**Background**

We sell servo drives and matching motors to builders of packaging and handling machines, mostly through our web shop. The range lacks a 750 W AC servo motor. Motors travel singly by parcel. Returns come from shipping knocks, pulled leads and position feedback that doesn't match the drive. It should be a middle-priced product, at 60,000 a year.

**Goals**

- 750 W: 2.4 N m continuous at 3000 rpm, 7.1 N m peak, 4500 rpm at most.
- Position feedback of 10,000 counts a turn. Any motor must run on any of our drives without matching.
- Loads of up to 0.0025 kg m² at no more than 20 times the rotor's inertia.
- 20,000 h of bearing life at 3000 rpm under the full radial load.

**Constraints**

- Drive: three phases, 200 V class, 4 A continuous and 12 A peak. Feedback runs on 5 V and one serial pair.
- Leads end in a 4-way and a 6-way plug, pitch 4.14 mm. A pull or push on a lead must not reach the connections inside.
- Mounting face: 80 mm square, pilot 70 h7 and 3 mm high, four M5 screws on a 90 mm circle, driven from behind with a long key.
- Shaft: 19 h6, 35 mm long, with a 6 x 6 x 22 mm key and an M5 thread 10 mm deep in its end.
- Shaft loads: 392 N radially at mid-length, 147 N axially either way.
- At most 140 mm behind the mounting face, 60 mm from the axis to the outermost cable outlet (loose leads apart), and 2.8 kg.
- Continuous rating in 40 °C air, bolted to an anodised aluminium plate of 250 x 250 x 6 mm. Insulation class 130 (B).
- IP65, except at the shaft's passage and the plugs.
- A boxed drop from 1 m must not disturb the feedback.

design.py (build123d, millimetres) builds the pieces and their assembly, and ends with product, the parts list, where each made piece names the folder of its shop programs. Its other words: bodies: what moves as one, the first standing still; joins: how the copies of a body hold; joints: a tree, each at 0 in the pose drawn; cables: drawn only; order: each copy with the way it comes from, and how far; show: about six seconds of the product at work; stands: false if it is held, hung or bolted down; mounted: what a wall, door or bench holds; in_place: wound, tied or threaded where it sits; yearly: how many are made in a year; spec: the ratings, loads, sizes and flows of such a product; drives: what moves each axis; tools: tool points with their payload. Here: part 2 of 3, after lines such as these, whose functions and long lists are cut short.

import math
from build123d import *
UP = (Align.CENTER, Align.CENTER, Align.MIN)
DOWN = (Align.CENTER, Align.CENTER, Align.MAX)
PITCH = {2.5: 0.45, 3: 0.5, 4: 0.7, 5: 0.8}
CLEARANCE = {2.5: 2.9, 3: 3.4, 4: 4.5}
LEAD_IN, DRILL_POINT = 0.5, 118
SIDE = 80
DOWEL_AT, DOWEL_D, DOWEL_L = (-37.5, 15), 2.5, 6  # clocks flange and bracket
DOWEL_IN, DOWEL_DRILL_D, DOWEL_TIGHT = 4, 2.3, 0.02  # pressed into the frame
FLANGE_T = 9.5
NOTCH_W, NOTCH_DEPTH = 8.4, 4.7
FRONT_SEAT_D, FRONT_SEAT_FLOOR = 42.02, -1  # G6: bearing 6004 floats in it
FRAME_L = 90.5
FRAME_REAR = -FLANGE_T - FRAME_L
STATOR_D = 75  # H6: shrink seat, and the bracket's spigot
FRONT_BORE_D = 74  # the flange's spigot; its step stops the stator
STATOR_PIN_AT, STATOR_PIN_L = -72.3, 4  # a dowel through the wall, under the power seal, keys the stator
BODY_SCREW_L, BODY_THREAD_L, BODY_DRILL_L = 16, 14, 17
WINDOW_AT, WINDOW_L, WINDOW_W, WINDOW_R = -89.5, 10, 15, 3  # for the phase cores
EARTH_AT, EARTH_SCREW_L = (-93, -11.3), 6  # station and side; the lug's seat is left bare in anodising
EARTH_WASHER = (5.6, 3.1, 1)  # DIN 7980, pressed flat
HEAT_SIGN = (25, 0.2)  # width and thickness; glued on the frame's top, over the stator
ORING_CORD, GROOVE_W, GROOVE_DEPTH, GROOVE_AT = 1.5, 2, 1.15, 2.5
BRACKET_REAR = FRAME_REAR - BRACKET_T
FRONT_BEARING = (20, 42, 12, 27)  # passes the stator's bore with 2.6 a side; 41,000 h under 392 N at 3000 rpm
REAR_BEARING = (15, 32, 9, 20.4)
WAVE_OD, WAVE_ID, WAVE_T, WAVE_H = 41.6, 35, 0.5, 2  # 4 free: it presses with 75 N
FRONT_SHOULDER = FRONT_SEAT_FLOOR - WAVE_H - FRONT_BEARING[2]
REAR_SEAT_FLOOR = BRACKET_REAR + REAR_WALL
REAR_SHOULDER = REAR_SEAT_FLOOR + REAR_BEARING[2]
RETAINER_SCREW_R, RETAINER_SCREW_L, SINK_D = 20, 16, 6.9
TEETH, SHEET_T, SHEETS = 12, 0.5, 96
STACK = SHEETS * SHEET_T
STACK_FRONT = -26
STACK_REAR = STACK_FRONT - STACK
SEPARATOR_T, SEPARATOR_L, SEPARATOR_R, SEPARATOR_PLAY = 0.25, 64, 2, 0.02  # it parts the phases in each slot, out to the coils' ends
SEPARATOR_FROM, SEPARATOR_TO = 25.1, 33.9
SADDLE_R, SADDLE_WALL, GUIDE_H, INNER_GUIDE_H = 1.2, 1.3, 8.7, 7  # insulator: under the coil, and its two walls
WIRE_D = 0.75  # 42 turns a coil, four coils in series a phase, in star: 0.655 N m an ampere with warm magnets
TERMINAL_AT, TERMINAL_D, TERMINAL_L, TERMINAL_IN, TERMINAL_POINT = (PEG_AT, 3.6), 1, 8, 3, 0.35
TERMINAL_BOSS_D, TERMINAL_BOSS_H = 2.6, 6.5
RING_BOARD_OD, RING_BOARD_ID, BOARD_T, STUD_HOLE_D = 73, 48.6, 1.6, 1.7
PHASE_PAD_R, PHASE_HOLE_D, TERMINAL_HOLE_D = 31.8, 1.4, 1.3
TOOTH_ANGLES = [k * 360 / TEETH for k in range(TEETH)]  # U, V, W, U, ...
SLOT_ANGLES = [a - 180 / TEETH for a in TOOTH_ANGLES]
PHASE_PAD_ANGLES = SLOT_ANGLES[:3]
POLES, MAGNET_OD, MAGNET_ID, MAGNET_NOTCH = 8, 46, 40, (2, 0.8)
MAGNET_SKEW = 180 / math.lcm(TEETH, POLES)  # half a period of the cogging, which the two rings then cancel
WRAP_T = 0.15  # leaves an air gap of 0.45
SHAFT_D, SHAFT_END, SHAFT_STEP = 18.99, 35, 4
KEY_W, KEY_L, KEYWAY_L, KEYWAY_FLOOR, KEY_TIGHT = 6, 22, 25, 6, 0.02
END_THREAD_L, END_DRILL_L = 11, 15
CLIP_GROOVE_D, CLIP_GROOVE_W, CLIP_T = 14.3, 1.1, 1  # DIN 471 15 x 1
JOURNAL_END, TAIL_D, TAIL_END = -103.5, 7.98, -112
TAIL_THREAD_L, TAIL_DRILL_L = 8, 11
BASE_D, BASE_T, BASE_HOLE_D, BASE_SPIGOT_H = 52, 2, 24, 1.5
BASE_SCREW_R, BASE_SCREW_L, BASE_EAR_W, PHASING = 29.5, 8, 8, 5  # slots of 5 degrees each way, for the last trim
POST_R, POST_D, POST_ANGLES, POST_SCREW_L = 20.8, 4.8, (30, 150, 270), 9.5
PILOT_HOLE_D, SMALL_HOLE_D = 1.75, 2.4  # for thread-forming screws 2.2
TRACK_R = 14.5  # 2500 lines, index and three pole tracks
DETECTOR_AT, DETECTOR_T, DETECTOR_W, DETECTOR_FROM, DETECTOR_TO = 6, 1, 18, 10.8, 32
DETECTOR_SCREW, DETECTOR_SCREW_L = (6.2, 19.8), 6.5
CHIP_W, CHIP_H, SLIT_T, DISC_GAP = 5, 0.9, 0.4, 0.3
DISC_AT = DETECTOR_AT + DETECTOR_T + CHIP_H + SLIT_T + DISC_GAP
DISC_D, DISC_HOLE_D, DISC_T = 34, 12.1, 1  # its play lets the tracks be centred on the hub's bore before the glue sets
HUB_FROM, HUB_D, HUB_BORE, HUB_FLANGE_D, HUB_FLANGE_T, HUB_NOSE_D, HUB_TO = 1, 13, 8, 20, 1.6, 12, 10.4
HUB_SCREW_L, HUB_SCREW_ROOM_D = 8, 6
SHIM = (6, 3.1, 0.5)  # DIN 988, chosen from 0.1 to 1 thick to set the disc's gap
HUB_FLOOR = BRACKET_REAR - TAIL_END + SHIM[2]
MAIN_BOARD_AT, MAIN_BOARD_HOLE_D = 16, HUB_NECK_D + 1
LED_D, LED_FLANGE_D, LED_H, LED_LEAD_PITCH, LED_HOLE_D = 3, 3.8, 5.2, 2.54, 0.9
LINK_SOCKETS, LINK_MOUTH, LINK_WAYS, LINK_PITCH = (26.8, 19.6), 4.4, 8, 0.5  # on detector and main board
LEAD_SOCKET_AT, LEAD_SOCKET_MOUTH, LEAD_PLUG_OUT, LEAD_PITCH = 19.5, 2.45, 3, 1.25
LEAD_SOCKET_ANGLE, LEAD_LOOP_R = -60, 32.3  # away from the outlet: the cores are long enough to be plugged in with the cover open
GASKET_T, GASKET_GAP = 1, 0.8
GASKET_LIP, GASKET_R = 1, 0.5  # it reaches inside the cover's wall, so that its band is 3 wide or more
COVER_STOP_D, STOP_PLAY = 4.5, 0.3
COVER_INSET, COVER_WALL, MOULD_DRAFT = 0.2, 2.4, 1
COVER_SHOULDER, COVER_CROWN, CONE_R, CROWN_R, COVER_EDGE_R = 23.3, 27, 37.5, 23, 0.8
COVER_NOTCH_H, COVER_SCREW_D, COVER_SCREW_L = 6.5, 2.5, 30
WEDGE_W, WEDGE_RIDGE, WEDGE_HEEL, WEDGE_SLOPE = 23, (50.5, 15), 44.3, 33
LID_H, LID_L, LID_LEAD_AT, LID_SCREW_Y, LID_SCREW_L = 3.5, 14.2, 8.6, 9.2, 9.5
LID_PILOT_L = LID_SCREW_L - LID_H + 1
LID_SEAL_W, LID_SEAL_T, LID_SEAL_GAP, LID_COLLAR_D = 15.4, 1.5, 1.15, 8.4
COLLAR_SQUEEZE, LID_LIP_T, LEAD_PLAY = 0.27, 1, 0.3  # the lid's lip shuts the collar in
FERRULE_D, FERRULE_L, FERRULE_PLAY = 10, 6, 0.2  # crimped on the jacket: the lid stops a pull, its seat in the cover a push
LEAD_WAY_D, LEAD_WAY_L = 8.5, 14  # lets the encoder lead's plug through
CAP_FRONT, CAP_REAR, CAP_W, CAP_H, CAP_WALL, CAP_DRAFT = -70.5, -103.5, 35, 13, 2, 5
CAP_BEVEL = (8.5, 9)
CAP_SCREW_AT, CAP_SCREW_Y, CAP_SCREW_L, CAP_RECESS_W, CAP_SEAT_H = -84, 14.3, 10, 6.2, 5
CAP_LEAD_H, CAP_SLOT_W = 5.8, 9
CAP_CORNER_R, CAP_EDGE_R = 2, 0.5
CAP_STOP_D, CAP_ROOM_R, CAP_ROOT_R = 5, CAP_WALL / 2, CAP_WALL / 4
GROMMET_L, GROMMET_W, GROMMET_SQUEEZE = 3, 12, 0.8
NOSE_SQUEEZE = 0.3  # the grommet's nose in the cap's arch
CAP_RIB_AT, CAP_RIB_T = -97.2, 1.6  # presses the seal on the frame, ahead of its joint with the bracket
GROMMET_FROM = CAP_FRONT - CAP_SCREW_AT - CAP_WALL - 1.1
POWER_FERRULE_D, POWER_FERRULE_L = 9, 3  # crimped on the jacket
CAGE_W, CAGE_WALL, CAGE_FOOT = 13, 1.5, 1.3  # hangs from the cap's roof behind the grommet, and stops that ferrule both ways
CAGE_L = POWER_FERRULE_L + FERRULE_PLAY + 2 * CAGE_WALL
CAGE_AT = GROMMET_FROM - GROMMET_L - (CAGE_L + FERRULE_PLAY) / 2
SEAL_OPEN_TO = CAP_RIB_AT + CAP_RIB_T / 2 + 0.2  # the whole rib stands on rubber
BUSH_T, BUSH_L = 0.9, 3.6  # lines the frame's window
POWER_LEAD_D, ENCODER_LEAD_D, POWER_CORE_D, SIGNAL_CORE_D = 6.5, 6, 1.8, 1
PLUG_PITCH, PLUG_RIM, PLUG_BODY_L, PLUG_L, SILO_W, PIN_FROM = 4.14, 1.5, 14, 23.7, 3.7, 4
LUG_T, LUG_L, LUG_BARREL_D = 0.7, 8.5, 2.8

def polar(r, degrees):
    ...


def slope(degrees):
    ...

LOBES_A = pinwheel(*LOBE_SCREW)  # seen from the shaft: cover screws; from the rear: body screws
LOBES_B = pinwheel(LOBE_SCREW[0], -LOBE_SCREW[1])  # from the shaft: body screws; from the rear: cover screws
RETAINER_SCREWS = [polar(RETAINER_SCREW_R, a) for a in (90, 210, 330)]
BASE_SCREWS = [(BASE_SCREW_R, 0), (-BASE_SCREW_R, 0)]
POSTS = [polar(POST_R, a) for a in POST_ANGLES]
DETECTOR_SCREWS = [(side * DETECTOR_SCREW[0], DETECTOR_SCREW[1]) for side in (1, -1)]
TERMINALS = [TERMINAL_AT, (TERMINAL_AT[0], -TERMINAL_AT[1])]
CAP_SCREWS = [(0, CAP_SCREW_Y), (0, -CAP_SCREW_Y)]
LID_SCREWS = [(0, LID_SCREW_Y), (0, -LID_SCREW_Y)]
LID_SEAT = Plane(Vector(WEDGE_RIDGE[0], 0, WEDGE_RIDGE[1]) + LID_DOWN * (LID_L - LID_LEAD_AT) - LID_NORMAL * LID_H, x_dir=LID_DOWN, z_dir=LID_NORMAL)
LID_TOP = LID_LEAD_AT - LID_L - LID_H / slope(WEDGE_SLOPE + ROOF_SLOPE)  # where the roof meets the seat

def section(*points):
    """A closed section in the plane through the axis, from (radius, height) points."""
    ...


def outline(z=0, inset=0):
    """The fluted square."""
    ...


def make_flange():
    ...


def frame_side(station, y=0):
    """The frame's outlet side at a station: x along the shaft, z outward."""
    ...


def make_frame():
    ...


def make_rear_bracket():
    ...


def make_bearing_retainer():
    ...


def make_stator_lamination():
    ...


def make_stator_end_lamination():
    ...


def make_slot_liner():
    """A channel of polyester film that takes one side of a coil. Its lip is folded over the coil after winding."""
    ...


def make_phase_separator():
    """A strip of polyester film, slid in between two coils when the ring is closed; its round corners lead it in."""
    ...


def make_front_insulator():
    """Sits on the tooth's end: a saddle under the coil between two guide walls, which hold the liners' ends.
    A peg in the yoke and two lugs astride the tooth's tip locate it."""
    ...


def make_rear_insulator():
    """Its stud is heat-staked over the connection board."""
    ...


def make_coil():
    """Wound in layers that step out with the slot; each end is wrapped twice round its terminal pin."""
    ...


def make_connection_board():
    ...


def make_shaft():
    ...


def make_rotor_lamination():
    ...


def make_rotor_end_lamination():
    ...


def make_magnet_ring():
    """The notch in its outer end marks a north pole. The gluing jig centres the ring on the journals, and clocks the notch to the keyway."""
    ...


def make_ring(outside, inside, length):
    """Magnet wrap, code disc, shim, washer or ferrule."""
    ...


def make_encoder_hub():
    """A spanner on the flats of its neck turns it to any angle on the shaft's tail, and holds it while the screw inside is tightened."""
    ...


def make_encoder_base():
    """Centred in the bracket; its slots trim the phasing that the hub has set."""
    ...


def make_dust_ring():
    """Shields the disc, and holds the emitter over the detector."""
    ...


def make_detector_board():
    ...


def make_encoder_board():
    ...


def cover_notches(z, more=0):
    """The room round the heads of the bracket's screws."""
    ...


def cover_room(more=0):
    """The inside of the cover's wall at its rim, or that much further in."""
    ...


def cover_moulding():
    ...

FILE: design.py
def make_cover():
    seat, depth = (FERRULE_D + FERRULE_PLAY) / 2, FERRULE_L + FERRULE_PLAY
    with BuildPart() as cover:
        add(cover_moulding())
        with Locations(LID_SEAT):
            Cylinder(LEAD_WAY_D / 2, LEAD_WAY_L, align=DOWN, mode=Mode.SUBTRACT)
            Cylinder(seat, depth, align=DOWN, mode=Mode.SUBTRACT)
            with Locations((0, 0, -depth)):
                Cone(0, seat, seat / slope(DRILL_POINT / 2), align=DOWN, mode=Mode.SUBTRACT)
            with Locations(*LID_SCREWS):
                Cylinder(PILOT_HOLE_D / 2, LID_PILOT_L, align=DOWN, mode=Mode.SUBTRACT)
    return cover.part


def gasket_outline():
    with BuildSketch() as sketch:
        add(outline(0, COVER_INSET / 2))
        add(cover_notches(0), mode=Mode.SUBTRACT)
        fillet([v for v in sketch.vertices(Select.LAST) if min(math.dist((v.X, v.Y), p) for p in LOBES_A) > NOTCH_W / 2 + 0.01], GASKET_R)
    return sketch.sketch


def make_cover_gasket():
    """Cut from rubber sheet; the four stops of the cover locate it."""
    with BuildPart() as gasket:
        extrude(gasket_outline(), amount=GASKET_T)
        extrude(cover_room(GASKET_LIP), amount=GASKET_T, mode=Mode.SUBTRACT)
        with Locations(*LOBES_B):
            Hole((COVER_STOP_D + STOP_PLAY) / 2)
    return gasket.part


def lid_block():
    with BuildPart() as block:
        extrude(section((LID_TOP, 0), (LID_LEAD_AT, 0), (LID_LEAD_AT - 0.1, LID_H), (LID_LEAD_AT - LID_L, LID_H)), amount=WEDGE_W, both=True)
        with BuildSketch():
            Rectangle(SIDE, WEDGE_W)
        extrude(amount=LID_H, taper=2 * MOULD_DRAFT, mode=Mode.INTERSECT)
    return block.part


def make_outlet_lid():
    """Closes the wedge; it lands on its two sides and squeezes the seal between them."""
    with BuildPart() as lid:
        add(lid_block())
        Box(SIDE, LID_SEAL_W + 0.1, LID_SEAL_GAP, align=UP, mode=Mode.SUBTRACT)
        Cylinder(LID_COLLAR_D / 2, LID_H - LID_LIP_T, align=UP, mode=Mode.SUBTRACT)
        Hole((ENCODER_LEAD_D + LEAD_PLAY) / 2)
        with Locations(*LID_SCREWS):
            Hole(SMALL_HOLE_D / 2)
    return lid.part


def make_outlet_seal():
    """A pad with a collar that grips the encoder lead."""
    with BuildPart() as seal:
        with BuildSketch():
            with Locations((LID_LEAD_AT - 0.1, 0)):
                RectangleRounded(LID_LEAD_AT - LID_TOP - 1, LID_SEAL_W, 0.5, align=(Align.MAX, Align.CENTER))
        extrude(amount=LID_SEAL_T)
        Cone(LID_COLLAR_D / 2 + COLLAR_SQUEEZE + LID_H * slope(MOULD_DRAFT), LID_COLLAR_D / 2 + COLLAR_SQUEEZE, LID_H - LID_LIP_T - 0.1, align=UP)
        Hole(ENCODER_LEAD_D / 2)
    return seal.part


def cap_block(inset):
    """The cap's outside, or with its wall as inset the room in it."""
    front, rear, top = CAP_FRONT - CAP_SCREW_AT - inset, CAP_REAR - CAP_SCREW_AT, CAP_H - inset
    back = inset * math.hypot(1, CAP_BEVEL[0] / CAP_BEVEL[1])
    with BuildPart() as block:
        with BuildSketch(Plane.XY.offset(GASKET_GAP)) as plan:
            with Locations((front, 0)):
                Rectangle(front - rear - inset, CAP_W - 2 * inset, align=(Align.MAX, Align.CENTER))
            if not inset:
                fillet(plan.vertices(), CAP_CORNER_R)
        extrude(amount=top - GASKET_GAP, taper=CAP_DRAFT)
        extrude(section((rear + back - CAP_BEVEL[0], CAP_H - 2 * CAP_BEVEL[1]), (rear + back + CAP_BEVEL[0], CAP_H), (rear - CAP_BEVEL[0], CAP_H)), amount=CAP_W, both=True, mode=Mode.SUBTRACT)
    return block.part


def cap_slots(z, width):
    """A round-ended slot from each screw out through the cap's side."""
    with BuildSketch(Plane.XY.offset(z)) as sketch:
        with GridLocations(0, 2 * CAP_SCREW_Y + CAP_W / 4, 1, 2):
            SlotCenterToCenter(CAP_W / 4, width, 90)
    return sketch.sketch


def lead_arch(x, width):
    """The opening for the power lead, square to it."""
    with BuildSketch(Plane.YZ.offset(x)) as sketch:
        with Locations((0, CAP_LEAD_H)):
            Circle(width / 2)
        Polygon((-width / 2 - 0.3, 0), (width / 2 + 0.3, 0), (width / 2, CAP_LEAD_H), (-width / 2, CAP_LEAD_H), align=None)
    return sketch.sketch


def ferrule_cage():
    """Two slotted walls that straddle the power lead, with the ferrule's pocket between them."""
    with BuildPart() as cage:
        with BuildSketch(Plane.XY.offset(CAGE_FOOT)):
            with Locations((CAGE_AT, 0)):
                RectangleRounded(CAGE_L - 0.1, CAGE_W, 1)
        extrude(amount=CAP_H, taper=-MOULD_DRAFT / 2)
        with BuildSketch(Plane.XY.offset(CAP_H)):
            with Locations((CAGE_AT, 0)):
                RectangleRounded(POWER_FERRULE_L + FERRULE_PLAY / 2, POWER_FERRULE_D + FERRULE_PLAY, 0.3)
        extrude(amount=-CAP_H, taper=-MOULD_DRAFT / 2, mode=Mode.SUBTRACT)
        extrude(lead_arch(CAGE_AT, POWER_LEAD_D + LEAD_PLAY), amount=CAGE_L, both=True, mode=Mode.SUBTRACT)
    return cage.part


def cap_hollow():
    with BuildPart() as hollow:
        add(cap_block(CAP_WALL))
        extrude(cap_slots(0, CAP_RECESS_W + 2 * CAP_WALL - 0.6), amount=CAP_H, taper=-MOULD_DRAFT, mode=Mode.SUBTRACT)
        with BuildSketch():
            with Locations((CAP_RIB_AT - CAP_SCREW_AT, 0)):
                Rectangle(CAP_RIB_T, CAP_W)
        extrude(amount=CAP_H, taper=-MOULD_DRAFT / 2, mode=Mode.SUBTRACT)
        fillet([e for e in hollow.edges() if e.center().Z > GASKET_GAP + 0.01], CAP_ROOM_R)
        add(ferrule_cage(), mode=Mode.SUBTRACT)
        roof = hollow.faces().filter_by(Plane.XY).group_by(Axis.Z)[-1].sort_by(SortBy.AREA)[-1]
        fillet(roof.inner_wires()[0].edges(), CAP_ROOT_R)
    return hollow.part


def cap_recesses():
    with BuildPart() as recesses:
        extrude(cap_slots(CAP_SEAT_H, CAP_RECESS_W), amount=CAP_H, taper=-MOULD_DRAFT)
    return recesses.part


def make_power_cap():
    with BuildPart() as cap:
        add(cap_block(0))
        fillet([e for e in cap.edges() if e.center().Z > CAP_H - 0.01], CAP_EDGE_R)
        add(cap_hollow(), mode=Mode.SUBTRACT)
        with Locations(*CAP_SCREWS):  # these stop the screws at a squeeze of 20% on the seal
            Cylinder(CAP_STOP_D / 2, GASKET_GAP, align=UP)
            Hole(CLEARANCE[3] / 2)
        add(cap_recesses(), mode=Mode.SUBTRACT)
        extrude(lead_arch(CAP_FRONT - CAP_SCREW_AT, CAP_SLOT_W), amount=-2 * CAP_WALL, mode=Mode.SUBTRACT)
    return cap.part


def make_power_seal():
    """A gasket under the cap's rim and rib and the grommet, with a bush that lines the frame's window."""
    front, rear = CAP_FRONT - CAP_SCREW_AT, CAP_REAR - CAP_SCREW_AT
    window = WINDOW_AT - CAP_SCREW_AT
    with BuildPart() as seal:
        with BuildSketch():
            with Locations((front, 0)):
                RectangleRounded(front - rear, CAP_W, CAP_CORNER_R, align=(Align.MAX, Align.CENTER))
            with Locations((front - CAP_WALL, 0)):
                RectangleRounded(CAP_FRONT - CAP_WALL - SEAL_OPEN_TO, CAP_W - 2 * CAP_WALL, 1.6, align=(Align.MAX, Align.CENTER), mode=Mode.SUBTRACT)
            with Locations(*CAP_SCREWS):
                RectangleRounded(CAP_RECESS_W + 2 * CAP_WALL - 0.6, 2 * (CAP_W / 2 - CAP_SCREW_Y), 0.5)
                Circle(CAP_RECESS_W / 2 + CAP_WALL - 0.3)
            with Locations((front, 0)):  # the grommet's bed, and a strap that carries the bush
                Rectangle(front - GROMMET_FROM + GROMMET_L, GROMMET_W, align=(Align.MAX, Align.CENTER))
                Rectangle(front - rear, GROMMET_W / 2, align=(Align.MAX, Align.CENTER))
            Rectangle(SIDE, CAP_W, mode=Mode.INTERSECT)
            add(cap_slots(0, CAP_STOP_D + STOP_PLAY), mode=Mode.SUBTRACT)
        extrude(amount=GASKET_T)
        with BuildSketch():
            with Locations((window, 0)):
                RectangleRounded(WINDOW_L, WINDOW_W, WINDOW_R)
        extrude(amount=-BUSH_L)
        with BuildSketch():
            with Locations((window, 0)):
                RectangleRounded(WINDOW_L - 2 * BUSH_T, WINDOW_W - 2 * BUSH_T, WINDOW_R - BUSH_T)
        extrude(amount=BUSH_L, both=True, mode=Mode.SUBTRACT)
    return seal.part


def make_grommet():
    """The cap squeezes it round the power lead and onto the seal: its nose by the arch, its block by the roof."""
    nose = CAP_FRONT - CAP_SCREW_AT - 0.6
    with BuildPart() as grommet:
        with BuildSketch(Plane.YZ.offset(GROMMET_FROM)):
            with Locations((0, GASKET_GAP)):
                RectangleRounded(GROMMET_W, CAP_H - CAP_WALL + GROMMET_SQUEEZE - GASKET_GAP, 0.5, align=(Align.CENTER, Align.MIN))
        extrude(amount=-GROMMET_L)
        extrude(lead_arch(nose, CAP_SLOT_W + 2 * NOSE_SQUEEZE), amount=GROMMET_FROM - nose)
        split(bisect_by=Plane.XY.offset(GASKET_GAP))
        with Locations(Plane.YZ.offset(nose)), Locations((0, CAP_LEAD_H)):
            Hole(POWER_LEAD_D / 2)
    return grommet.part


# ---------------------------------------------------------------- bought parts

def make_socket_screw(d, length):
    """ISO 4762"""
    head, key = {3: (5.5, 2.5), 4: (7, 3)}[d]
    with BuildPart() as screw:
        Cylinder(head / 2, d, align=UP)
        Cylinder(d / 2, length, align=DOWN)
        chamfer([screw.edges().filter_by(GeomType.CIRCLE).sort_by(Axis.Z)[k] for k in (0, -1)], d / 10)
        with BuildSketch(Plane.XY.offset(d)):
            RegularPolygon(key / 2, 6, major_radius=False)
        extrude(amount=-0.55 * d, mode=Mode.SUBTRACT)
    return screw.part


def make_pan_screw(d, length):
    """ISO 7045 M3 and M2.5, or the thread-forming 2.2 with its point"""
    head, height, point, tip = {3: (5.6, 2.4, 0.35, 1.15), 2.5: (5, 2.1, 0.3, 0.95), 2.2: (4.2, 1.8, 1.8, 0.2)}[d]
    with BuildPart() as screw:
        revolve(section((0, -length), (tip, -length), (d / 2, point - length), (d / 2, 0), (head / 2, 0), (head / 2, height), (0, height)), axis=Axis.Z)
        fillet(screw.edges().filter_by(GeomType.CIRCLE).sort_by(Axis.Z)[-1], 0.55 * height)
        with BuildSketch(Plane.XY.offset(height)):
            Rectangle(d, d / 4)
            Rectangle(d / 4, d)
        extrude(amount=-0.6 * height, mode=Mode.SUBTRACT)
    return screw.part


def make_countersunk_screw(length):
    """ISO 10642 M3"""
    with BuildPart() as screw:
        revolve(section((0, -length), (1.2, -length), (1.5, 0.3 - length), (1.5, -1.86), (3.36, 0), (0, 0)), axis=Axis.Z)
        with BuildSketch():
            RegularPolygon(1, 6, major_radius=False)
        extrude(amount=-1.3, mode=Mode.SUBTRACT)
    return screw.part


def make_dowel(d, length):
    with BuildPart() as dowel:
        Cylinder(d / 2, length, align=UP)
        chamfer(dowel.edges().filter_by(GeomType.CIRCLE), 0.2)
    return dowel.part


def make_terminal_pin():
    """Its foot is swaged to a star, which keys it in the plastic"""
    with BuildPart() as pin:
        Cylinder(TERMINAL_D / 2, TERMINAL_L, align=UP)
        chamfer(pin.edges().sort_by(Axis.Z)[-1], TERMINAL_POINT)
    return pin.part


def make_key():
    with BuildPart() as key:
        Box(KEY_W, KEY_W, KEY_L, align=(Align.CENTER, Align.MIN, Align.MAX))
        chamfer(key.edges(), 0.3)
    return key.part


def ball_track(bearing):
    """Pitch radius and ball radius"""
    bore, outside, _, _ = bearing
    return (bore + outside) / 4, round(0.15 * (outside - bore), 1)


def make_inner_ring(bearing):
    bore, _, width, land = bearing
    pitch, ball = ball_track(bearing)
    with BuildPart() as ring:
        Cylinder(land / 2, width, align=UP)
        Hole(bore / 2)
        with Locations((0, 0, width / 2)):
            Torus(pitch, ball + 0.03, mode=Mode.SUBTRACT)
    return ring.part


def make_outer_ring(bearing):
    """With its balls and its two seals"""
    bore, outside, width, land = bearing
    pitch, ball = ball_track(bearing)
    rim, lip, c = (outside - land + bore) / 2, land / 2 + 0.05, 0.3
    with BuildPart() as ring:
        revolve(section((lip, c), (rim, c), (rim, 0), (outside / 2 - c, 0), (outside / 2, c), (outside / 2, width - c), (outside / 2 - c, width), (rim, width), (rim, width - c),
                        (lip, width - c), (lip, width - 4 * c), (rim, width - 4 * c), (rim, 4 * c), (lip, 4 * c)), axis=Axis.Z)
        with Locations((0, 0, width / 2)):
            Torus(pitch, ball)  # the row of balls
    return ring.part


def make_wave_washer():
    wave = (WAVE_H - WAVE_T) / 2
    rims = [Edge.make_spline([(*polar(d / 2, a), wave + wave * math.cos(math.radians(3 * a))) for a in range(0, 360, 10)], periodic=True) for d in (WAVE_ID, WAVE_OD)]
    with BuildPart() as washer:
        extrude(Face.make_surface_from_curves(*rims), amount=WAVE_T, dir=(0, 0, 1))
    return washer.part


def make_circlip():
    inner, lug, back, wide, gap, hole = CLIP_GROOVE_D / 2, 3.6, 2.2, 3.4, 3.3, 1.7
    across = (gap + wide) / 2
    with BuildPart() as clip:
        with BuildSketch():
            with Locations((0, 0.2 * back)):
                Circle(inner + 0.8 * back)
            with Locations((-across, -0.6 * inner), (across, -0.6 * inner)):
                Rectangle(wide, inner + lug, align=(Align.CENTER, Align.MAX))
            Circle(inner + lug, mode=Mode.INTERSECT)
            Circle(inner, mode=Mode.SUBTRACT)
            Rectangle(gap, inner + 2 * lug, align=(Align.CENTER, Align.MAX), mode=Mode.SUBTRACT)
            with Locations((0, -math.sqrt((inner + lug - hole) ** 2 - across ** 2))), GridLocations(2 * across, 0, 2, 1):
                Circle(hole / 2, mode=Mode.SUBTRACT)
        extrude(amount=CLIP_T)
    return clip.part


def make_o_ring(bore):
    """For a spigot in that bore"""
    with BuildPart() as ring:
        Torus((bore - ORING_CORD) / 2, ORING_CORD / 2)
    return ring.part


def make_earth_lug():
    with BuildPart() as lug:
        with BuildSketch():
            Circle(2.8)
            Rectangle(LUG_L, LUG_BARREL_D - 0.6, align=(Align.MIN, Align.CENTER))
            Circle(1.6, mode=Mode.SUBTRACT)
        extrude(amount=LUG_T)
        with BuildSketch(Plane.YZ.offset(LUG_L)):
            with Locations((0, LUG_BARREL_D / 2 + 0.05)):
                Circle(LUG_BARREL_D / 2)
                Circle(POWER_CORE_D / 2, mode=Mode.SUBTRACT)
        extrude(amount=-4.5)
    return lug.part


def make_emitter():
    with BuildPart() as led:
        Cylinder(LED_D / 2, LED_H, align=UP)
        fillet(led.edges().sort_by(Axis.Z)[-1], LED_D / 2 - 0.1)
        Cylinder(LED_FLANGE_D / 2, 1, align=UP)
        with GridLocations(LED_LEAD_PITCH, 0, 2, 1):
            Box(0.5, 0.5, BOARD_T + 1.2, align=DOWN)
    return led.part


def make_slab(width, height):
    """Detector chip, fixed slit or sign"""
    with BuildPart() as slab:
        Box(width, width, height, align=UP)
    return slab.part


def make_link_socket():
    """Hirose FH12, 8 ways; the mouth faces +y"""
    with BuildPart() as socket:
        with Locations((0, LINK_MOUTH)):
            Box(7.1, 5.6, 2, align=(Align.CENTER, Align.MAX, Align.MIN))
        with Locations((0, LINK_MOUTH, 0.8)):
            Box(4.6, 6, 0.5, mode=Mode.SUBTRACT)
    return socket.part


def make_lead_socket():
    """JST GH, 5 ways; the mouth faces +x"""
    with BuildPart() as socket:
        with Locations((LEAD_SOCKET_MOUTH, 0)):
            Box(4.05, 9.5, 4.25, align=(Align.MAX, Align.CENTER, Align.MIN))
        with Locations((LEAD_SOCKET_MOUTH, 0, 0.5)):
            Box(5.4, 7.6, 2.6, align=UP, mode=Mode.SUBTRACT)
            Box(5.4, 3.1, 3.3, align=UP, mode=Mode.SUBTRACT)
    return socket.part


def make_lead_plug():
    """JST GH, 5 ways, keyed by its latch"""
    with BuildPart() as plug:
        with Locations((LEAD_SOCKET_MOUTH + LEAD_PLUG_OUT, 0, 0.55)):
            Box(2.7 + LEAD_PLUG_OUT, 7.5, 2.5, align=(Align.MAX, Align.CENTER, Align.MIN))
            Box(2.7 + LEAD_PLUG_OUT, 3, 3.2, align=(Align.MAX, Align.CENTER, Align.MIN))
        with Locations(Plane.YZ.offset(LEAD_SOCKET_MOUTH + LEAD_PLUG_OUT)), Locations((0, 1.8)), GridLocations(LEAD_PITCH, 0, 5, 1):
            Cylinder(SIGNAL_CORE_D / 2 + 0.03, 2, align=DOWN, mode=Mode.SUBTRACT)
    return plug.part


def plug_ways(columns):
    return [((k - (columns - 1) / 2) * PLUG_PITCH, row * PLUG_PITCH / 2) for row in (1, -1) for k in range(columns)]


def make_plug(columns):
    """The wires enter at z = 0, the latch is on +y"""
    width, height = columns * PLUG_PITCH + PLUG_RIM, 2 * PLUG_PITCH + PLUG_RIM
    top = height / 2
    with BuildPart() as plug:
        with BuildSketch():
            RectangleRounded(width, height, 0.5)
        extrude(amount=PLUG_BODY_L)
        with BuildSketch(Plane.XY.offset(PLUG_BODY_L)):
            with Locations(*plug_ways(columns)):
                RectangleRounded(SILO_W, SILO_W, 0.7)
        extrude(amount=PLUG_L - PLUG_BODY_L)
        with BuildSketch(Plane.YZ):
            Polygon((top, 8), (top, 10), (top + 1.4, 10), (top + 1.4, 18), (top + 0.5, 18), (top + 1.6, 21), (top + 2.4, 21), (top + 2.4, 5), (top + 3.4, 4), (top + 3.4, 0.5), (top + 1.9, 0.5), (top + 1.4, 8), align=None)
        extrude(amount=1.8, both=True)
        with Locations((0, top)), GridLocations(6.2, 0, 2, 1):  # guards beside the latch
            Box(1, 2.2, PLUG_BODY_L, align=(Align.CENTER, Align.MIN, Align.MIN))
        with Locations(*plug_ways(columns)):
            Hole(1.05)
            Cylinder(1.55, PIN_FROM + 6, align=UP, mode=Mode.SUBTRACT)
            with Locations((0, 0, PLUG_L)):
                Cylinder(1.4, PLUG_L - PLUG_BODY_L, align=DOWN, mode=Mode.SUBTRACT)
    return plug.part


def make_pin():
    with BuildPart() as pin:
        revolve(section((POWER_CORE_D / 2, PIN_FROM), (1.3, PIN_FROM), (1.3, PIN_FROM + 6), (1, PIN_FROM + 6), (1, PLUG_BODY_L), (1.3, PLUG_BODY_L), (0.6, PLUG_BODY_L + 2),
                        (0.6, PLUG_L - 2), (0.2, PLUG_L - 1.2), (0, PLUG_L - 1.2), (0, PIN_FROM + 3), (POWER_CORE_D / 2, PIN_FROM + 3)), axis=Axis.Z)
    return pin.part


# ---------------------------------------------------------------- places

MOTOR = Location(Plane((0, 0, SIDE / 2), x_dir=(0, 1, 0), z_dir=(1, 0, 0)))
FLIP = Rot(180, 0, 0)
KEY_ANGLE = 8


def at(station, x=0, y=0):
    return MOTOR * Pos(x, y, station)


def behind(height, x=0, y=0):
    """On the bracket's rear face, looking to the rear."""
    return at(BRACKET_REAR) * FLIP * Pos(x, y, height)


def on_floor(x, y, heading, pitch, roll, columns):
    turn = Rot(0, 0, heading) * Rot(0, pitch, 0) * Rot(roll, 0, 0) * Location(Plane.YZ)
    return Pos(x, y, -(turn * make_plug(columns)).bounding_box().min.Z) * turn


CAP = at(-FLANGE_T) * Location(frame_side(CAP_SCREW_AT))
EARTH = at(-FLANGE_T) * Location(frame_side(*EARTH_AT)) * Rot(0, 0, 38)
LID = behind(0) * Location(LID_SEAT)
RING_BOARD = at(STACK_REAR - GUIDE_H) * FLIP
MAIN_TOP = MAIN_BOARD_AT + BOARD_T
DETECTOR_TOP = DETECTOR_AT + DETECTOR_T
LEAD_SOCKET = behind(MAIN_TOP) * Rot(0, 0, LEAD_SOCKET_ANGLE) * Pos(LEAD_SOCKET_AT, 0)
POWER_PLUG = on_floor(33, -59, -152, 42, 135, 2)
ENCODER_PLUG = on_floor(93.5, -21, 7, 0, 0, 3)

if __name__ == "__main__":
    stator_lamination, rotor_lamination, liner, coil = make_stator_lamination(), make_rotor_lamination(), make_slot_liner(), make_coil()
    front_insulator, rear_insulator, magnet = make_front_insulator(), make_rear_insulator(), make_magnet_ring()
    stator_end_lamination, terminal_pin, separator = make_stator_end_lamination(), make_terminal_pin(), make_phase_separator()
    body_screw, dowel, link_socket, pin = make_socket_screw(4, BODY_SCREW_L), make_dowel(DOWEL_D, DOWEL_L), make_link_socket(), make_pin()
    middle = STACK_REAR + STACK / 2
    assembly = Compound(children=[
        at(-FLANGE_T) * make_frame(),  # Frame-1
        at(middle, 0, SIDE / 2) * Rot(-90, 0, 0) * make_slab(*HEAT_SIGN),  # Heat sign-1
        at(0) * make_flange(),  # Flange-1
        at(FRAME_REAR) * make_rear_bracket(),  # Rear bracket-1
        *[at(-NOTCH_DEPTH, *p) * body_screw for p in LOBES_B],  # Body screw
        *[at(BRACKET_REAR, *p) * FLIP * body_screw for p in LOBES_B],  # Body screw
        *[at(z, *DOWEL_AT) * dowel for z in (-FLANGE_T - DOWEL_IN, FRAME_REAR + DOWEL_IN - DOWEL_L)],  # Dowel
        at(-FLANGE_T) * Location(frame_side(STATOR_PIN_AT)) * FLIP * make_dowel(DOWEL_D, STATOR_PIN_L),  # Stator dowel-1
        at(-FLANGE_T - GROOVE_AT) * make_o_ring(FRONT_BORE_D),  # Front O-ring-1
        at(FRAME_REAR + GROOVE_AT) * make_o_ring(STATOR_D),  # Rear O-ring-1
        *[at(STACK_REAR + k * SHEET_T) * Rot(0, 0, a) * stator_lamination for a in TOOTH_ANGLES for k in range(SHEETS - 1)],  # Stator lamination
        *[at(STACK_FRONT - SHEET_T) * Rot(0, 0, a) * stator_end_lamination for a in TOOTH_ANGLES],  # Stator end lamination
        *[at(middle) * Rot(0, 0, a) * Rot(turn, 0, 0) * liner for a in TOOTH_ANGLES for turn in (0, 180)],  # Slot liner
        *[at(STACK_FRONT) * Rot(0, 0, a) * front_insulator for a in TOOTH_ANGLES],  # Front insulator
        *[at(STACK_REAR) * Rot(0, 0, a) * FLIP * rear_insulator for a in TOOTH_ANGLES],  # Rear insulator
        *[at(STACK_REAR) * Rot(0, 0, a) * FLIP * Pos(*p, TERMINAL_BOSS_H - TERMINAL_IN) * terminal_pin for a in TOOTH_ANGLES for p in TERMINALS],  # Terminal pin
        *[at(middle) * Rot(0, 0, a) * FLIP * coil for a in TOOTH_ANGLES],  # Coil

        *[at(middle) * Rot(0, 0, a) * Pos((SEPARATOR_FROM + SEPARATOR_TO) / 2, SEPARATOR_T / 2) * Rot(90, 0, 0) * separator for a in SLOT_ANGLES],  # Phase separator
        RING_BOARD * make_connection_board(),  # Connection board-1
        at(0) * Rot(0, 0, KEY_ANGLE) * make_shaft(),  # Shaft-1
        at(SHAFT_END - 0.1) * Rot(0, 0, KEY_ANGLE) * Pos(0, KEYWAY_FLOOR) * make_key(),  # Key-1
        *[at(STACK_REAR + k * SHEET_T) * rotor_lamination for k in range(SHEETS - 1)],  # Rotor lamination
        at(STACK_FRONT - SHEET_T) * make_rotor_end_lamination(),  # Rotor end lamination-1
        *[at(middle) * Rot(0, 0, KEY_ANGLE) * Rot(turn, 0, 0) * Rot(0, 0, MAGNET_SKEW / 2) * magnet for turn in (0, 180)],  # Magnet ring
        at(STACK_REAR) * make_ring(MAGNET_OD + 2 * WRAP_T, MAGNET_OD, STACK),  # Magnet wrap-1
        at(FRONT_SHOULDER) * make_inner_ring(FRONT_BEARING),  # Front bearing inner ring-1
        at(FRONT_SHOULDER) * make_outer_ring(FRONT_BEARING),  # Front bearing outer ring-1
        at(FRONT_SEAT_FLOOR - WAVE_H) * make_wave_washer(),  # Wave washer-1
        at(REAR_SEAT_FLOOR) * make_inner_ring(REAR_BEARING),  # Rear bearing inner ring-1
        at(REAR_SEAT_FLOOR) * make_outer_ring(REAR_BEARING),  # Rear bearing outer ring-1
        at(REAR_SEAT_FLOOR - CLIP_T) * make_circlip(),  # Circlip-1
        at(REAR_SHOULDER) * make_bearing_retainer(),  # Bearing retainer-1
        *[at(BRACKET_REAR + (SINK_D - 6.72) / 2, *p) * FLIP * make_countersunk_screw(RETAINER_SCREW_L) for p in RETAINER_SCREWS],  # Retainer screw
        behind(0) * make_encoder_base(),  # Encoder base-1
        *[behind(BASE_T, *p) * make_pan_screw(3, BASE_SCREW_L) for p in BASE_SCREWS],  # Base screw
        behind(DETECTOR_AT) * make_detector_board(),  # Detector board-1
        behind(DETECTOR_TOP, 0, TRACK_R) * make_slab(CHIP_W, CHIP_H),  # Detector-1
        behind(DETECTOR_TOP + CHIP_H, 0, TRACK_R) * make_slab(CHIP_W - 1, SLIT_T),  # Fixed slit-1
        *[behind(DETECTOR_TOP, *p) * make_pan_screw(2.2, DETECTOR_SCREW_L) for p in DETECTOR_SCREWS],  # Detector screw
        behind(HUB_FLOOR - SHIM[2]) * make_ring(*SHIM),  # Shim-1
        behind(0) * make_encoder_hub(),  # Encoder hub-1
        behind(DISC_AT) * make_ring(DISC_D, DISC_HOLE_D, DISC_T),  # Code disc-1
        behind(HUB_TO) * make_socket_screw(3, HUB_SCREW_L),  # Hub screw-1
        behind(BASE_T) * make_dust_ring(),  # Dust ring-1
        behind(MAIN_BOARD_AT - 0.2, 0, TRACK_R) * FLIP * make_emitter(),  # Emitter-1
        behind(MAIN_BOARD_AT) * make_encoder_board(),  # Encoder board-1
        *[behind(MAIN_TOP, *p) * make_pan_screw(2.2, POST_SCREW_L) for p in POSTS],  # Board screw
        *[behind(z, 0, y) * link_socket for z, y in zip((DETECTOR_TOP, MAIN_TOP), LINK_SOCKETS)],  # Link socket
        LEAD_SOCKET * make_lead_socket(),  # Lead socket-1
        LEAD_SOCKET * make_lead_plug(),  # Lead plug-1
        behind(0) * make_cover_gasket(),  # Cover gasket-1
        behind(0) * make_cover(),  # Cover-1
        *[behind(COVER_SHOULDER, *p) * make_pan_screw(COVER_SCREW_D, COVER_SCREW_L) for p in LOBES_B],  # Cover screw
        LID * Pos(0, 0, -FERRULE_L) * make_ring(FERRULE_D, ENCODER_LEAD_D, FERRULE_L),  # Lead ferrule-1
        LID * make_outlet_seal(),  # Outlet seal-1
        LID * make_outlet_lid(),  # Outlet lid-1
        *[LID * Pos(*p, LID_H) * make_pan_screw(2.2, LID_SCREW_L) for p in LID_SCREWS],  # Lid screw
        EARTH * make_earth_lug(),  # Earth lug-1
        EARTH * Pos(0, 0, LUG_T) * make_ring(*EARTH_WASHER),  # Earth washer-1
        EARTH * Pos(0, 0, LUG_T + EARTH_WASHER[2]) * make_pan_screw(3, EARTH_SCREW_L),  # Earth screw-1
        CAP * make_power_seal(),  # Power seal-1
        CAP * make_grommet(),  # Grommet-1
        CAP * Pos(CAGE_AT - POWER_FERRULE_L / 2, 0, CAP_LEAD_H) * Rot(0, 90, 0) * make_ring(POWER_FERRULE_D, POWER_LEAD_D, POWER_FERRULE_L),  # Power ferrule-1
        CAP * make_power_cap(),  # Power cap-1
        *[CAP * Pos(*p, CAP_SEAT_H) * make_pan_screw(3, CAP_SCREW_L) for p in CAP_SCREWS],  # Cap screw
        POWER_PLUG * make_plug(2),  # Power plug-1
        *[POWER_PLUG * Pos(*p) * pin for p in plug_ways(2)],  # Power pin
        ENCODER_PLUG * make_plug(3),  # Encoder plug-1
        *[ENCODER_PLUG * Pos(*p) * pin for p in plug_ways(3)[1:]],  # Encoder pin
    ])


# ---------------------------------------------------------------- product

def copies(name, count, first=1):
    return [f"{name}-{k}" for k in range(first, first + count)]


def point(place, *local):
    return list((place * Pos(*local)).position)


def way(place, *local):
    return list((place * Pos(*local)).position - place.position)


def via(place, local, heading):
    """A cable's point and direction, given in a piece's coordinates."""
    return ["housing", point(place, *local), way(place, *heading)]


def cable(d, finish, *through):
    return {"d": d, "finish": finish, "through": list(through)}


def put(names, heading, travel):
    return {"put": [names] if isinstance(names, str) else names, "from": heading, "travel": travel}


def made(folder, material, finish, **more):
    return {"folder": folder, "material": material, "finish": finish, **more}


def bought(name, material, finish, grams, **more):
    return {"bought": name, "material": material, "finish": finish, "grams": grams, **more}


def screw(name, finish="blackened steel"):
    return {"bought": name, "finish": finish}


def tapped(d, start, end):
    return {"male": False, "d": d, "pitch": PITCH[d], "from": list(start), "to": list(end)}


FRONT, REAR, OUTLET, TOP = [1, 0, 0], [-1, 0, 0], [0, 1, 0], [0, 0, 1]
HERE = Location()
SEGMENTS = [[*copies("Stator lamination", SHEETS - 1, 1 + k * (SHEETS - 1)), f"Stator end lamination-{k + 1}"] for k in range(TEETH)]  # each from the rear to the front
CORE = [*copies("Rotor lamination", SHEETS - 1), "Rotor end lamination-1"]
COIL_PINS = [copies("Terminal pin", 2, 1 + 2 * k) for k in range(TEETH)]
POWER_PLUG_NAME = "Mini-Universal Mate-N-Lok plug 172167, 4 ways, with crimped pins, 600 V 9 A"
ENCODER_PLUG_NAME = "Mini-Universal Mate-N-Lok plug 172168, 6 ways, with five crimped pins"

# Electrics. The servo drive in its cabinet is the source of both rails; fuses, overload protection, stop circuit and
# dynamic brake are there too. The motor is never wired straight to the mains.
# - Motor rail: three phases, 200 V class, 4 A rated, 12 A peak (17 A at the crest). Power plug pins 1 U red, 2 V white,
#   3 W black, through the power lead (4 x 0.75 mm2) to the connection board and the twelve coils. Pin 4, green and
#   yellow, is the earth and ends on its own screw in the frame.
# - Encoder rail: 5 V, 0.1 A. Encoder plug pins 4 +5 V white, 5 0 V black, 2 data light blue, 3 inverse data violet, 6 shield,
#   through the encoder lead (AWG 26, 0.13 mm2, shielded pairs) to the socket on the encoder board. That board feeds the emitter, and
#   by the flat link the detector, which returns tracks A, B, Z, U, V and W.
POWER_START = CAP * Pos(CAGE_AT - CAGE_L / 2 - 0.5, 0, CAP_LEAD_H)
POWER_END = Location(Plane((47, -45, 29.5), x_dir=(-1, 0, 0), z_dir=(-0.5, -0.85, 0)))
POWER_SLEEVE = [via(HERE, (51.8, -24.5, 17.8), (0, -1, 0.55)), via(POWER_END, (0, 0, 0), (0, 0, 1))]
ENCODER_START = LID * Pos(0, 0, -FERRULE_L - 0.5)
ENCODER_END = Location(Plane((82, -20, 4), x_dir=(0.6, 0.8, 0), z_dir=(0.8, -0.6, 0)))
ENCODER_SLEEVE = [via(HERE, (57.5, 4, 10.5), (1, -0.9, -0.15)), via(HERE, (71.3, -9.3, 7.2), (1, -1, -0.28))]
MARKER = [via(HERE, (45.5, -50.5, 25), (-0.7, -1.2, -0.8)), via(HERE, (42.5, -53.5, 22.5), (-1.3, -1, -1))]  # a sleeve on the red core
CORE_SPREAD = [(1.1, 1.1), (-1.1, 1.1), (1.1, -1.1), (-1.1, -1.1)]
POWER_COLOURS = ["red plastic", "white plastic", "black plastic", "green plastic"]
SIGNAL_COLOURS = ["#7fb4e6 plastic", "#7a4a9a plastic", "white plastic", "black plastic", "dark grey plastic"]
CABLES = [
    cable(POWER_LEAD_D, "black rubber", via(POWER_START, (0, 0, 0), (1, 0, 0)), via(POWER_START, (14, 0, 0), (1, 0, 0)), via(HERE, (-43, 48.5, 33.5), (1, 0.17, -0.42)),
          via(HERE, (-7, 52.5, 17), (1, 0, -0.38)), via(HERE, (27, 47, 7.5), (1, -0.4, -0.2)), via(HERE, (48.5, 18, 4.5), (0.25, -1, 0)), via(HERE, (51, -2, 8), (0.08, -1, 0.33)), *POWER_SLEEVE),
    cable(POWER_LEAD_D + 1, "black rubber", *POWER_SLEEVE),
    cable(ENCODER_LEAD_D, "black rubber", via(ENCODER_START, (0, 0, 0), (0, 0, 1)), via(LID, (0, 0, LID_H + 1), (0, 0, 1)), via(HERE, (-88, 60.5, 34), (1, 0.12, -0.5)),
          via(HERE, (-47, 56, 11), (1, -0.22, -0.42)), via(HERE, (-8, 46, 3.1), (1, -0.38, 0)), via(HERE, (25, 26, 6.5), (1, -0.68, 0.3)), via(HERE, (46, 12.5, 12.2), (1, -0.68, 0)), *ENCODER_SLEEVE),
    cable(ENCODER_LEAD_D + 1, "black rubber", *ENCODER_SLEEVE),
    cable(4.6, "black rubber", ENCODER_SLEEVE[-1], via(ENCODER_END, (0, 0, 0), (0, 0, 1))),
    # the cores between the sleeves and the pins
    *[cable(POWER_CORE_D, colour, via(POWER_END, (x, y, -1), (0, 0, 1)), *on_the_way, via(POWER_PLUG, (*p, 0), (0, 0, 1)), via(POWER_PLUG, (*p, PIN_FROM + 2), (0, 0, 1)))
      for colour, (x, y), p, on_the_way in zip(POWER_COLOURS, CORE_SPREAD, plug_ways(2), (MARKER, [], [], []))],
    cable(POWER_CORE_D + 1, "yellow plastic", *MARKER),
    *[cable(SIGNAL_CORE_D + 0.3, colour, via(ENCODER_END, (*polar(1.2, 72 * k), -1), (0, 0, 1)), via(ENCODER_PLUG, (*p, 0), (0, 0, 1)), via(ENCODER_PLUG, (*p, PIN_FROM + 2), (0, 0, 1)))
      for k, (colour, p) in enumerate(zip(SIGNAL_COLOURS, plug_ways(3)[1:]))],
    # inside: phases through the frame's window to the connection board
    *[cable(POWER_CORE_D, colour, via(POWER_START, (0, 1.9 * side, -0.5), (-1, 0, 0)), via(CAP, (WINDOW_AT - CAP_SCREW_AT - 1, 2.8 * side, -1.5), (0, 0.2 * side + 0.1, -1)),
            *on_the_way, via(RING_BOARD, (*polar(PHASE_PAD_R, a), BOARD_T), (0, 0, -1)))
      for colour, side, a, on_the_way in zip(POWER_COLOURS, (-1, 0, 1), PHASE_PAD_ANGLES, ([], [], [via(RING_BOARD, (29, 14, 8.5), (-0.55, 0.83, 0))]))],
    # inside: the earth core lies in a loop round the phases, so that it is the last to come taut
    cable(POWER_CORE_D, POWER_COLOURS[3], via(POWER_START, (0, 0, 1.6), (-1, 0, 0)), via(CAP, (-5.5, -1.2, 7.9), (-1, 0, 0)), via(CAP, (-11, 4.2, 6.5), (0, 1, -0.25)),
          via(CAP, (-5.5, 9.6, 4), (1, 0, -0.25)), via(CAP, (0, 4.2, 2.2), (0, -1, -0.1)), via(CAP, (0, -1.5, 2), (0, -1, 0)), via(EARTH, (LUG_L, 0, LUG_BARREL_D / 2 + 0.05), (-1, 0, 0))),
    # inside: the encoder's cores, round the board's rim to their plug
    *[cable(SIGNAL_CORE_D, colour, via(ENCODER_START, (0, -SIGNAL_CORE_D * k, 0.5), (0, 0, -1)),
            *[via(behind(MAIN_TOP) * Rot(0, 0, a), (LEAD_LOOP_R - SIGNAL_CORE_D * k, 0, z), (0, -1, 0)) for a, z in ((-17, 1.2), (LEAD_SOCKET_ANGLE + 15, 1.8))],
            *[via(LEAD_SOCKET, (LEAD_SOCKET_MOUTH + LEAD_PLUG_OUT - depth, LEAD_PITCH * k, 1.8), (-1, 0, 0)) for depth in (0, 1.5)])
      for colour, k in zip(SIGNAL_COLOURS, (0, 1, -2, -1, 2))],
    # the link between the encoder's boards is one flat flex of eight ways, with its contacts on opposite faces
    *[cable(0.4, "#d98a2b plastic", via(behind(DETECTOR_TOP + 0.8, x), (0, LINK_SOCKETS[0] + LINK_MOUTH - 1, 0), (0, 1, 0)), via(behind(MAIN_BOARD_AT - 3, x), (0, DETECTOR_TO + 3, 0), (0, 0, 1)),
            via(behind(MAIN_TOP + 0.8, x), (0, LINK_SOCKETS[1] + LINK_MOUTH + 4, 0), (0, -1, 0)), via(behind(MAIN_TOP + 0.8, x), (0, LINK_SOCKETS[1] + LINK_MOUTH - 1, 0), (0, -1, 0)))
      for x in [(k - (LINK_WAYS - 1) / 2) * LINK_PITCH for k in range(LINK_WAYS)]],
]


def stacked(sheets):
    """The die does this: each blank is pushed onto the one before, and whole stacks leave the press."""
    return [put(sheet, REAR, 2) for sheet in sheets[::-1]]


def segment_steps(k):
    """A segment is capped, lined and wound."""
    tooth = at(0) * Rot(0, 0, TOOTH_ANGLES[k])
    return {"group": f"segment {k + 1}", "steps": [
        *stacked(SEGMENTS[k]), put(f"Front insulator-{k + 1}", FRONT, 5), put(f"@insulator {k + 1}", REAR, 5),
        put(f"Slot liner-{2 * k + 1}", way(tooth, 0, 1, 0), 8), put(f"Slot liner-{2 * k + 2}", way(tooth, 0, -1, 0), 8),
        {"put": [f"Coil-{k + 1}"], "in_place": "wound"}]}


product = {
    "name": "AC servo motor 750 W",
    "yearly": 60000,
    "pieces": {
        "Frame": made("frame", "aluminium 6063-T6", "satin anodised aluminium", threads=[
            *[tapped(4, (*p, z), (*p, z + way_in * BODY_THREAD_L)) for p in LOBES_B for z, way_in in ((0, -1), (-FRAME_L, 1))]]),
        "Flange": made("flange", "aluminium A380", "grey cast aluminium"),
        "Rear bracket": made("rear_bracket", "aluminium A380", "grey cast aluminium"),
        "Bearing retainer": made("bearing_retainer", "structural steel S355", "zinc steel"),
        "Stator lamination": made("stator_lamination", "electrical steel M400-50A", "steel"),
        "Stator end lamination": made("stator_end_lamination", "electrical steel M400-50A", "steel"),
        "Slot liner": made("slot_liner", "PET", "white plastic", flexible=True, set=True),
        "Phase separator": made("phase_separator", "PET", "white plastic", flexible=True),
        "Front insulator": made("front_insulator", "PBT-GF30 V0", "#e8e2cf plastic"),
        "Rear insulator": made("rear_insulator", "PBT-GF30 V0", "#e8e2cf plastic", set=True),
        "Connection board": made("connection_board", "FR4", "green plastic"),
        "Shaft": made("shaft", "steel C45", "bright steel", threads=[tapped(5, (0, 0, SHAFT_END), (0, 0, SHAFT_END - END_THREAD_L)), tapped(3, (0, 0, TAIL_END), (0, 0, TAIL_END + TAIL_THREAD_L))]),
        "Rotor lamination": made("rotor_lamination", "electrical steel M400-50A", "steel"),
        "Rotor end lamination": made("rotor_end_lamination", "electrical steel M400-50A", "steel"),
        "Encoder hub": made("encoder_hub", "brass C360", "brass"),
        "Encoder base": made("encoder_base", "PPS-GF40", "black plastic"),
        "Dust ring": made("dust_ring", "PBT-GF30", "black plastic"),
        "Detector board": made("detector_board", "FR4", "green plastic"),
        "Encoder board": made("encoder_board", "FR4", "green plastic"),
        "Cover": made("cover", "PBT-GF30 V0", "black plastic"),
        "Cover gasket": made("cover_gasket", "rubber NBR", "#e6dfc3 rubber"),
        "Outlet lid": made("outlet_lid", "PBT-GF30 V0", "black plastic"),
        "Outlet seal": made("outlet_seal", "rubber NBR", "black rubber"),
        "Power cap": made("power_cap", "PBT-GF30 V0", "black plastic"),
        "Power seal": made("power_seal", "rubber NBR", "black rubber"),
        "Grommet": made("grommet", "rubber NBR", "black rubber"),
        "Coil": bought(f"enamelled copper wire {WIRE_D}, class F, 42 turns wound on the tooth", "copper", "copper", 22),
        "Terminal pin": bought("bobbin pin 1 x 8, pointed, with a swaged foot, tin-plated brass", "tinned brass", "tin", 0.05),
        "Magnet ring": bought("ring magnet 46 x 40 x 24, 8 poles, polar oriented (sine field), sintered neodymium N38SH", "neodymium", "nickel", 73),
        "Magnet wrap": bought("glass fibre banding tape with epoxy resin, 0.15 thick", "glass fibre", "#d8cf9a plastic", 2),
        "Front bearing inner ring": {"bought": "BEARING 6004"},
        "Front bearing outer ring": {"bought": "BEARING 6004"},
        "Rear bearing inner ring": {"bought": "BEARING 6002"},
        "Rear bearing outer ring": {"bought": "BEARING 6002"},
        "Wave washer": bought("wave spring washer for bearing 6004, 41.6 x 35 x 0.5, three waves, 4 free, 75 N at 2", "spring steel", "bright steel", 1.56, flexible=True),
        "Circlip": bought("shaft circlip DIN 471 15 x 1, groove 14.3 x 1.1", "spring steel", "blackened spring steel", 0.7),
        "Key": bought("square-ended parallel key DIN6885 B 6 x 6 x 22, steel C45", "steel C45", "bright steel", 6.2),
        "Front O-ring": {"bought": "ORING 71x1.5", "material": "rubber NBR"},
        "Rear O-ring": {"bought": "ORING 72x1.5", "material": "rubber NBR"},
        "Dowel": {"bought": f"ISO2338 {DOWEL_D}x{DOWEL_L}"},
        "Stator dowel": {"bought": f"ISO2338 {DOWEL_D}x{STATOR_PIN_L}"},
        "Body screw": screw(f"ISO4762 M4x{BODY_SCREW_L}"),
        "Retainer screw": screw(f"ISO10642 M3x{RETAINER_SCREW_L}"),
        "Hub screw": screw(f"ISO4762 M3x{HUB_SCREW_L}"),
        "Base screw": screw(f"ISO7045 M3x{BASE_SCREW_L}", "zinc steel"),
        "Cover screw": screw(f"ISO7045 M{COVER_SCREW_D}x{COVER_SCREW_L}"),
        "Cap screw": screw(f"ISO7045 M3x{CAP_SCREW_L}"),
        "Earth screw": screw(f"ISO7045 M3x{EARTH_SCREW_L}", "zinc steel"),
        "Detector screw": screw(f"TAPPING 2.2x{DETECTOR_SCREW_L}", "zinc steel"),
        "Board screw": screw(f"TAPPING 2.2x{POST_SCREW_L}", "zinc steel"),
        "Lid screw": screw(f"TAPPING 2.2x{LID_SCREW_L}"),
        "Earth washer": bought("spring lock washer M3, DIN 7980, square section, 3.1 x 5.6 x 1", "spring steel", "zinc steel", 0.13),
        "Shim": bought("shim ring 3 x 6 x 0.5, steel, DIN 988", "steel", "bright steel", 0.08),
        "Lead ferrule": bought("round crimp stop sleeve 10 x 6 x 6, soft aluminium", "aluminium", "aluminium", 0.8),
        "Power ferrule": bought("round crimp stop sleeve 9 x 6.5 x 3, soft aluminium", "aluminium", "aluminium", 0.25),
        "Earth lug": bought("bare crimp ring terminal 0.75 mm2, M3", "tinned copper", "tin", 0.28),
        "Heat sign": bought("hot-surface sign ISO 7010 W017, 25 x 25, printed polyester label with adhesive for 150 C", "PET", "yellow plastic", 0.17),
        "Code disc": bought("glass code disc 34 x 12.1 x 1, chrome, 2500 lines with index and three pole tracks", "glass", "clear", 2),
        "Fixed slit": bought("glass slit mask 4 x 4 x 0.4, chrome", "glass", "clear", 0.02),
        "Detector": bought("photodiode array with comparators, six tracks, 5 V, optical QFN 5 x 5", "epoxy", "black plastic", 0.06),
        "Emitter": bought("infrared point-source LED with collimating lens, 3 mm, 850 nm, 20 mA", "epoxy", "clear", 0.15),
        "Link socket": bought("flat flex socket Hirose FH12-8S-0.5SH, 8 ways", "LCP", "#e8dfc8 plastic", 0.15),
        "Lead socket": bought("board socket JST SM05B-GHS-TB, 5 ways", "nylon", "#efe9d8 plastic", 0.2),
        "Lead plug": bought("crimp plug JST GHR-05V-S, 5 ways, latched", "PBT", "white plastic", 0.15),
        "Power plug": bought(POWER_PLUG_NAME, "nylon", "#e9e4c8 plastic", 1.5),
        "Power pin": bought(POWER_PLUG_NAME, "tinned brass", "tin", 0.2),
        "Encoder plug": bought(ENCODER_PLUG_NAME, "nylon", "#e9e4c8 plastic", 2.1),
        "Encoder pin": bought(ENCODER_PLUG_NAME, "tinned brass", "tin", 0.2),
    },
    "bodies": {
        "housing": ["Frame-1"],
        "rotor": ["Shaft-1", "Key-1", *CORE, "Magnet ring-1", "Magnet ring-2", "Magnet wrap-1", "Front bearing inner ring-1", "Rear bearing inner ring-1", "Circlip-1",
                  "Shim-1", "Encoder hub-1", "Code disc-1", "Hub screw-1"],
    },
    "joins": [
        # the sheets are interlocked by their dimples
        *[[a, b, "press"] for stack in (*SEGMENTS, CORE) for a, b in zip(stack, stack[1:])],
        *[[SEGMENTS[k - 1][SHEETS // 2], SEGMENTS[k][SHEETS // 2], "weld"] for k in range(TEETH)],
        # the welds make the segments one ring, so the last one is held by its neighbours
        *[[stack[SHEETS // 2], "Frame-1", "glue"] for stack in SEGMENTS[:-1]], ["Stator dowel-1", "Frame-1", "press"], ["Heat sign-1", "Frame-1", "glue"],
        # the wound ring is impregnated with resin
        *[[f"Slot liner-{2 * k + side}", f"Coil-{k + 1}", "glue"] for k in range(TEETH) for side in (1, 2)],
        *[[f"Phase separator-{k + 1}", f"Slot liner-{2 * k + 2}", "glue"] for k in range(TEETH)],
        *[[f"{end} insulator-{k + 1}", stack[sheet], "glue"] for k, stack in enumerate(SEGMENTS) for end, sheet in (("Rear", 0), ("Front", -1))],
        *[[f"Rear insulator-{k + 1}", pin, "overmould"] for k in range(TEETH) for pin in COIL_PINS[k]],
        *[[pin, other, "solder"] for k in range(TEETH) for pin in COIL_PINS[k] for other in (f"Coil-{k + 1}", "Connection board-1")],
        *[[f"Rear insulator-{k + 1}", "Connection board-1", "stake"] for k in range(TEETH)],
        *[[sheet, "Shaft-1", "press"] for sheet in CORE],
        ["Magnet ring-1", CORE[-SHEETS // 4], "glue"], ["Magnet ring-2", CORE[SHEETS // 4], "glue"],
        ["Magnet wrap-1", "Magnet ring-1", "glue"], ["Magnet wrap-1", "Magnet ring-2", "glue"],
        ["Front bearing inner ring-1", "Shaft-1", "press"], ["Rear bearing inner ring-1", "Shaft-1", "press"], ["Key-1", "Shaft-1", "press"],
        ["Circlip-1", "Shaft-1", "snap"], ["Dowel-1", "Frame-1", "press"], ["Dowel-2", "Frame-1", "press"],
        ["Code disc-1", "Encoder hub-1", "glue"], ["Fixed slit-1", "Detector-1", "glue"],
        ["Detector-1", "Detector board-1", "solder"], ["Link socket-1", "Detector board-1", "solder"],
        ["Link socket-2", "Encoder board-1", "solder"], ["Lead socket-1", "Encoder board-1", "solder"], ["Emitter-1", "Encoder board-1", "solder"],
        ["Lead plug-1", "Lead socket-1", "press"],  # it is pushed in and held by its latch
        # thread-locking compound, which also seals the cap screws' holes through the frame's wall
        ["Hub screw-1", "Shaft-1", "glue"], *[[s, "Bearing retainer-1", "glue"] for s in copies("Retainer screw", 3)], *[[s, "Frame-1", "glue"] for s in copies("Cap screw", 2)],
    ],
    "joints": [{"name": "shaft", "type": "hinge", "on": "housing", "moves": "rotor", "at": point(at(0), 0, 0, 0), "axis": FRONT}],
    "drives": [{"joint": "shaft", "by": ["Coil-1", "Magnet ring-1"], "rated": 2.4, "peak": 7.1, "speed": 4500 * 6, "brake": False}],
    "tools": [{"on": "Shaft-1", "at": point(at(SHAFT_END / 2), 0, 0, 0), "payload_kg": 40}],
    "cables": CABLES,
    "stands": False, "mounted": ["Flange-1"],  # it works only bolted to its machine, by four M5 screws through the flange's ears
    "order": [
        *[{"group": f"insulator {k + 1}", "steps": [{"put": COIL_PINS[k]}, put(f"Rear insulator-{k + 1}", FRONT, 8)]} for k in range(TEETH)],
        *[segment_steps(k) for k in range(TEETH)],
        {"group": "stator", "steps": [*[put(f"@segment {k + 1}", REAR, 69) for k in range(TEETH)], put(copies("Phase separator", TEETH), REAR, 69), put("Connection board-1", REAR, 8)]},
        {"group": "core", "steps": stacked(CORE)},
        {"group": "flange", "steps": [{"put": ["Flange-1"]}, put("Front O-ring-1", REAR, 10), put("Wave washer-1", REAR, 20)]},
        {"group": "bracket", "steps": [{"put": ["Rear bracket-1"]}, put("Rear O-ring-1", FRONT, 10)]},
        {"group": "rotor", "steps": [
            {"put": ["Shaft-1"]}, put("@core", REAR, 89), put("Magnet ring-1", REAR, 89), put("Magnet ring-2", REAR, 65), {"put": ["Magnet wrap-1"], "in_place": "wound"},
            put(["Front bearing inner ring-1", "Front bearing outer ring-1"], FRONT, 55), put("Bearing retainer-1", REAR, 25),
            put(["Rear bearing inner ring-1", "Rear bearing outer ring-1"], REAR, 22), put("Circlip-1", REAR, 12), put("@bracket", REAR, 25), put(copies("Retainer screw", 3), REAR, 20)]},
        {"group": "earth screw", "steps": [{"put": ["Earth screw-1"]}, put("Earth washer-1", way(EARTH, 0, 0, -1), 8)]},
        {"group": "detector", "steps": [{"put": ["Detector board-1"]}, put(["Detector-1", "Link socket-1"], REAR, 5), put("Fixed slit-1", REAR, 5)]},
        {"group": "disc", "steps": [{"put": ["Encoder hub-1"]}, put("Code disc-1", REAR, 5), put("Shim-1", FRONT, 10)]},
        {"group": "main board", "steps": [{"put": ["Encoder board-1"]}, put(["Link socket-2", "Lead socket-1"], REAR, 6), put("Emitter-1", FRONT, 6)]},
        {"put": ["Frame-1"]}, put("Dowel-1", FRONT, 8), put("Dowel-2", REAR, 8), put("Stator dowel-1", OUTLET, 8),
        put("@stator", REAR, 84),  # into the frame at 170 C, one groove along the dowel
        put("@flange", FRONT, 15), put(copies("Body screw", 4), FRONT, 20),
        # the phase cores go through grommet and seal, and are soldered to the connection board while the rear is open
        put("Power seal-1", OUTLET, 8), put("Grommet-1", OUTLET, 5), put("Power ferrule-1", OUTLET, 12), put("Earth lug-1", OUTLET, 5), put("@earth screw", OUTLET, 8),
        put("@rotor", REAR, 139), put(copies("Body screw", 4, 5), REAR, 20),
        put("Power cap-1", OUTLET, 15), put(copies("Cap screw", 2), OUTLET, 20),
        put("Encoder base-1", REAR, 12), put(copies("Base screw", 2), REAR, 12), put("@detector", REAR, 12), put(copies("Detector screw", 2), REAR, 8),
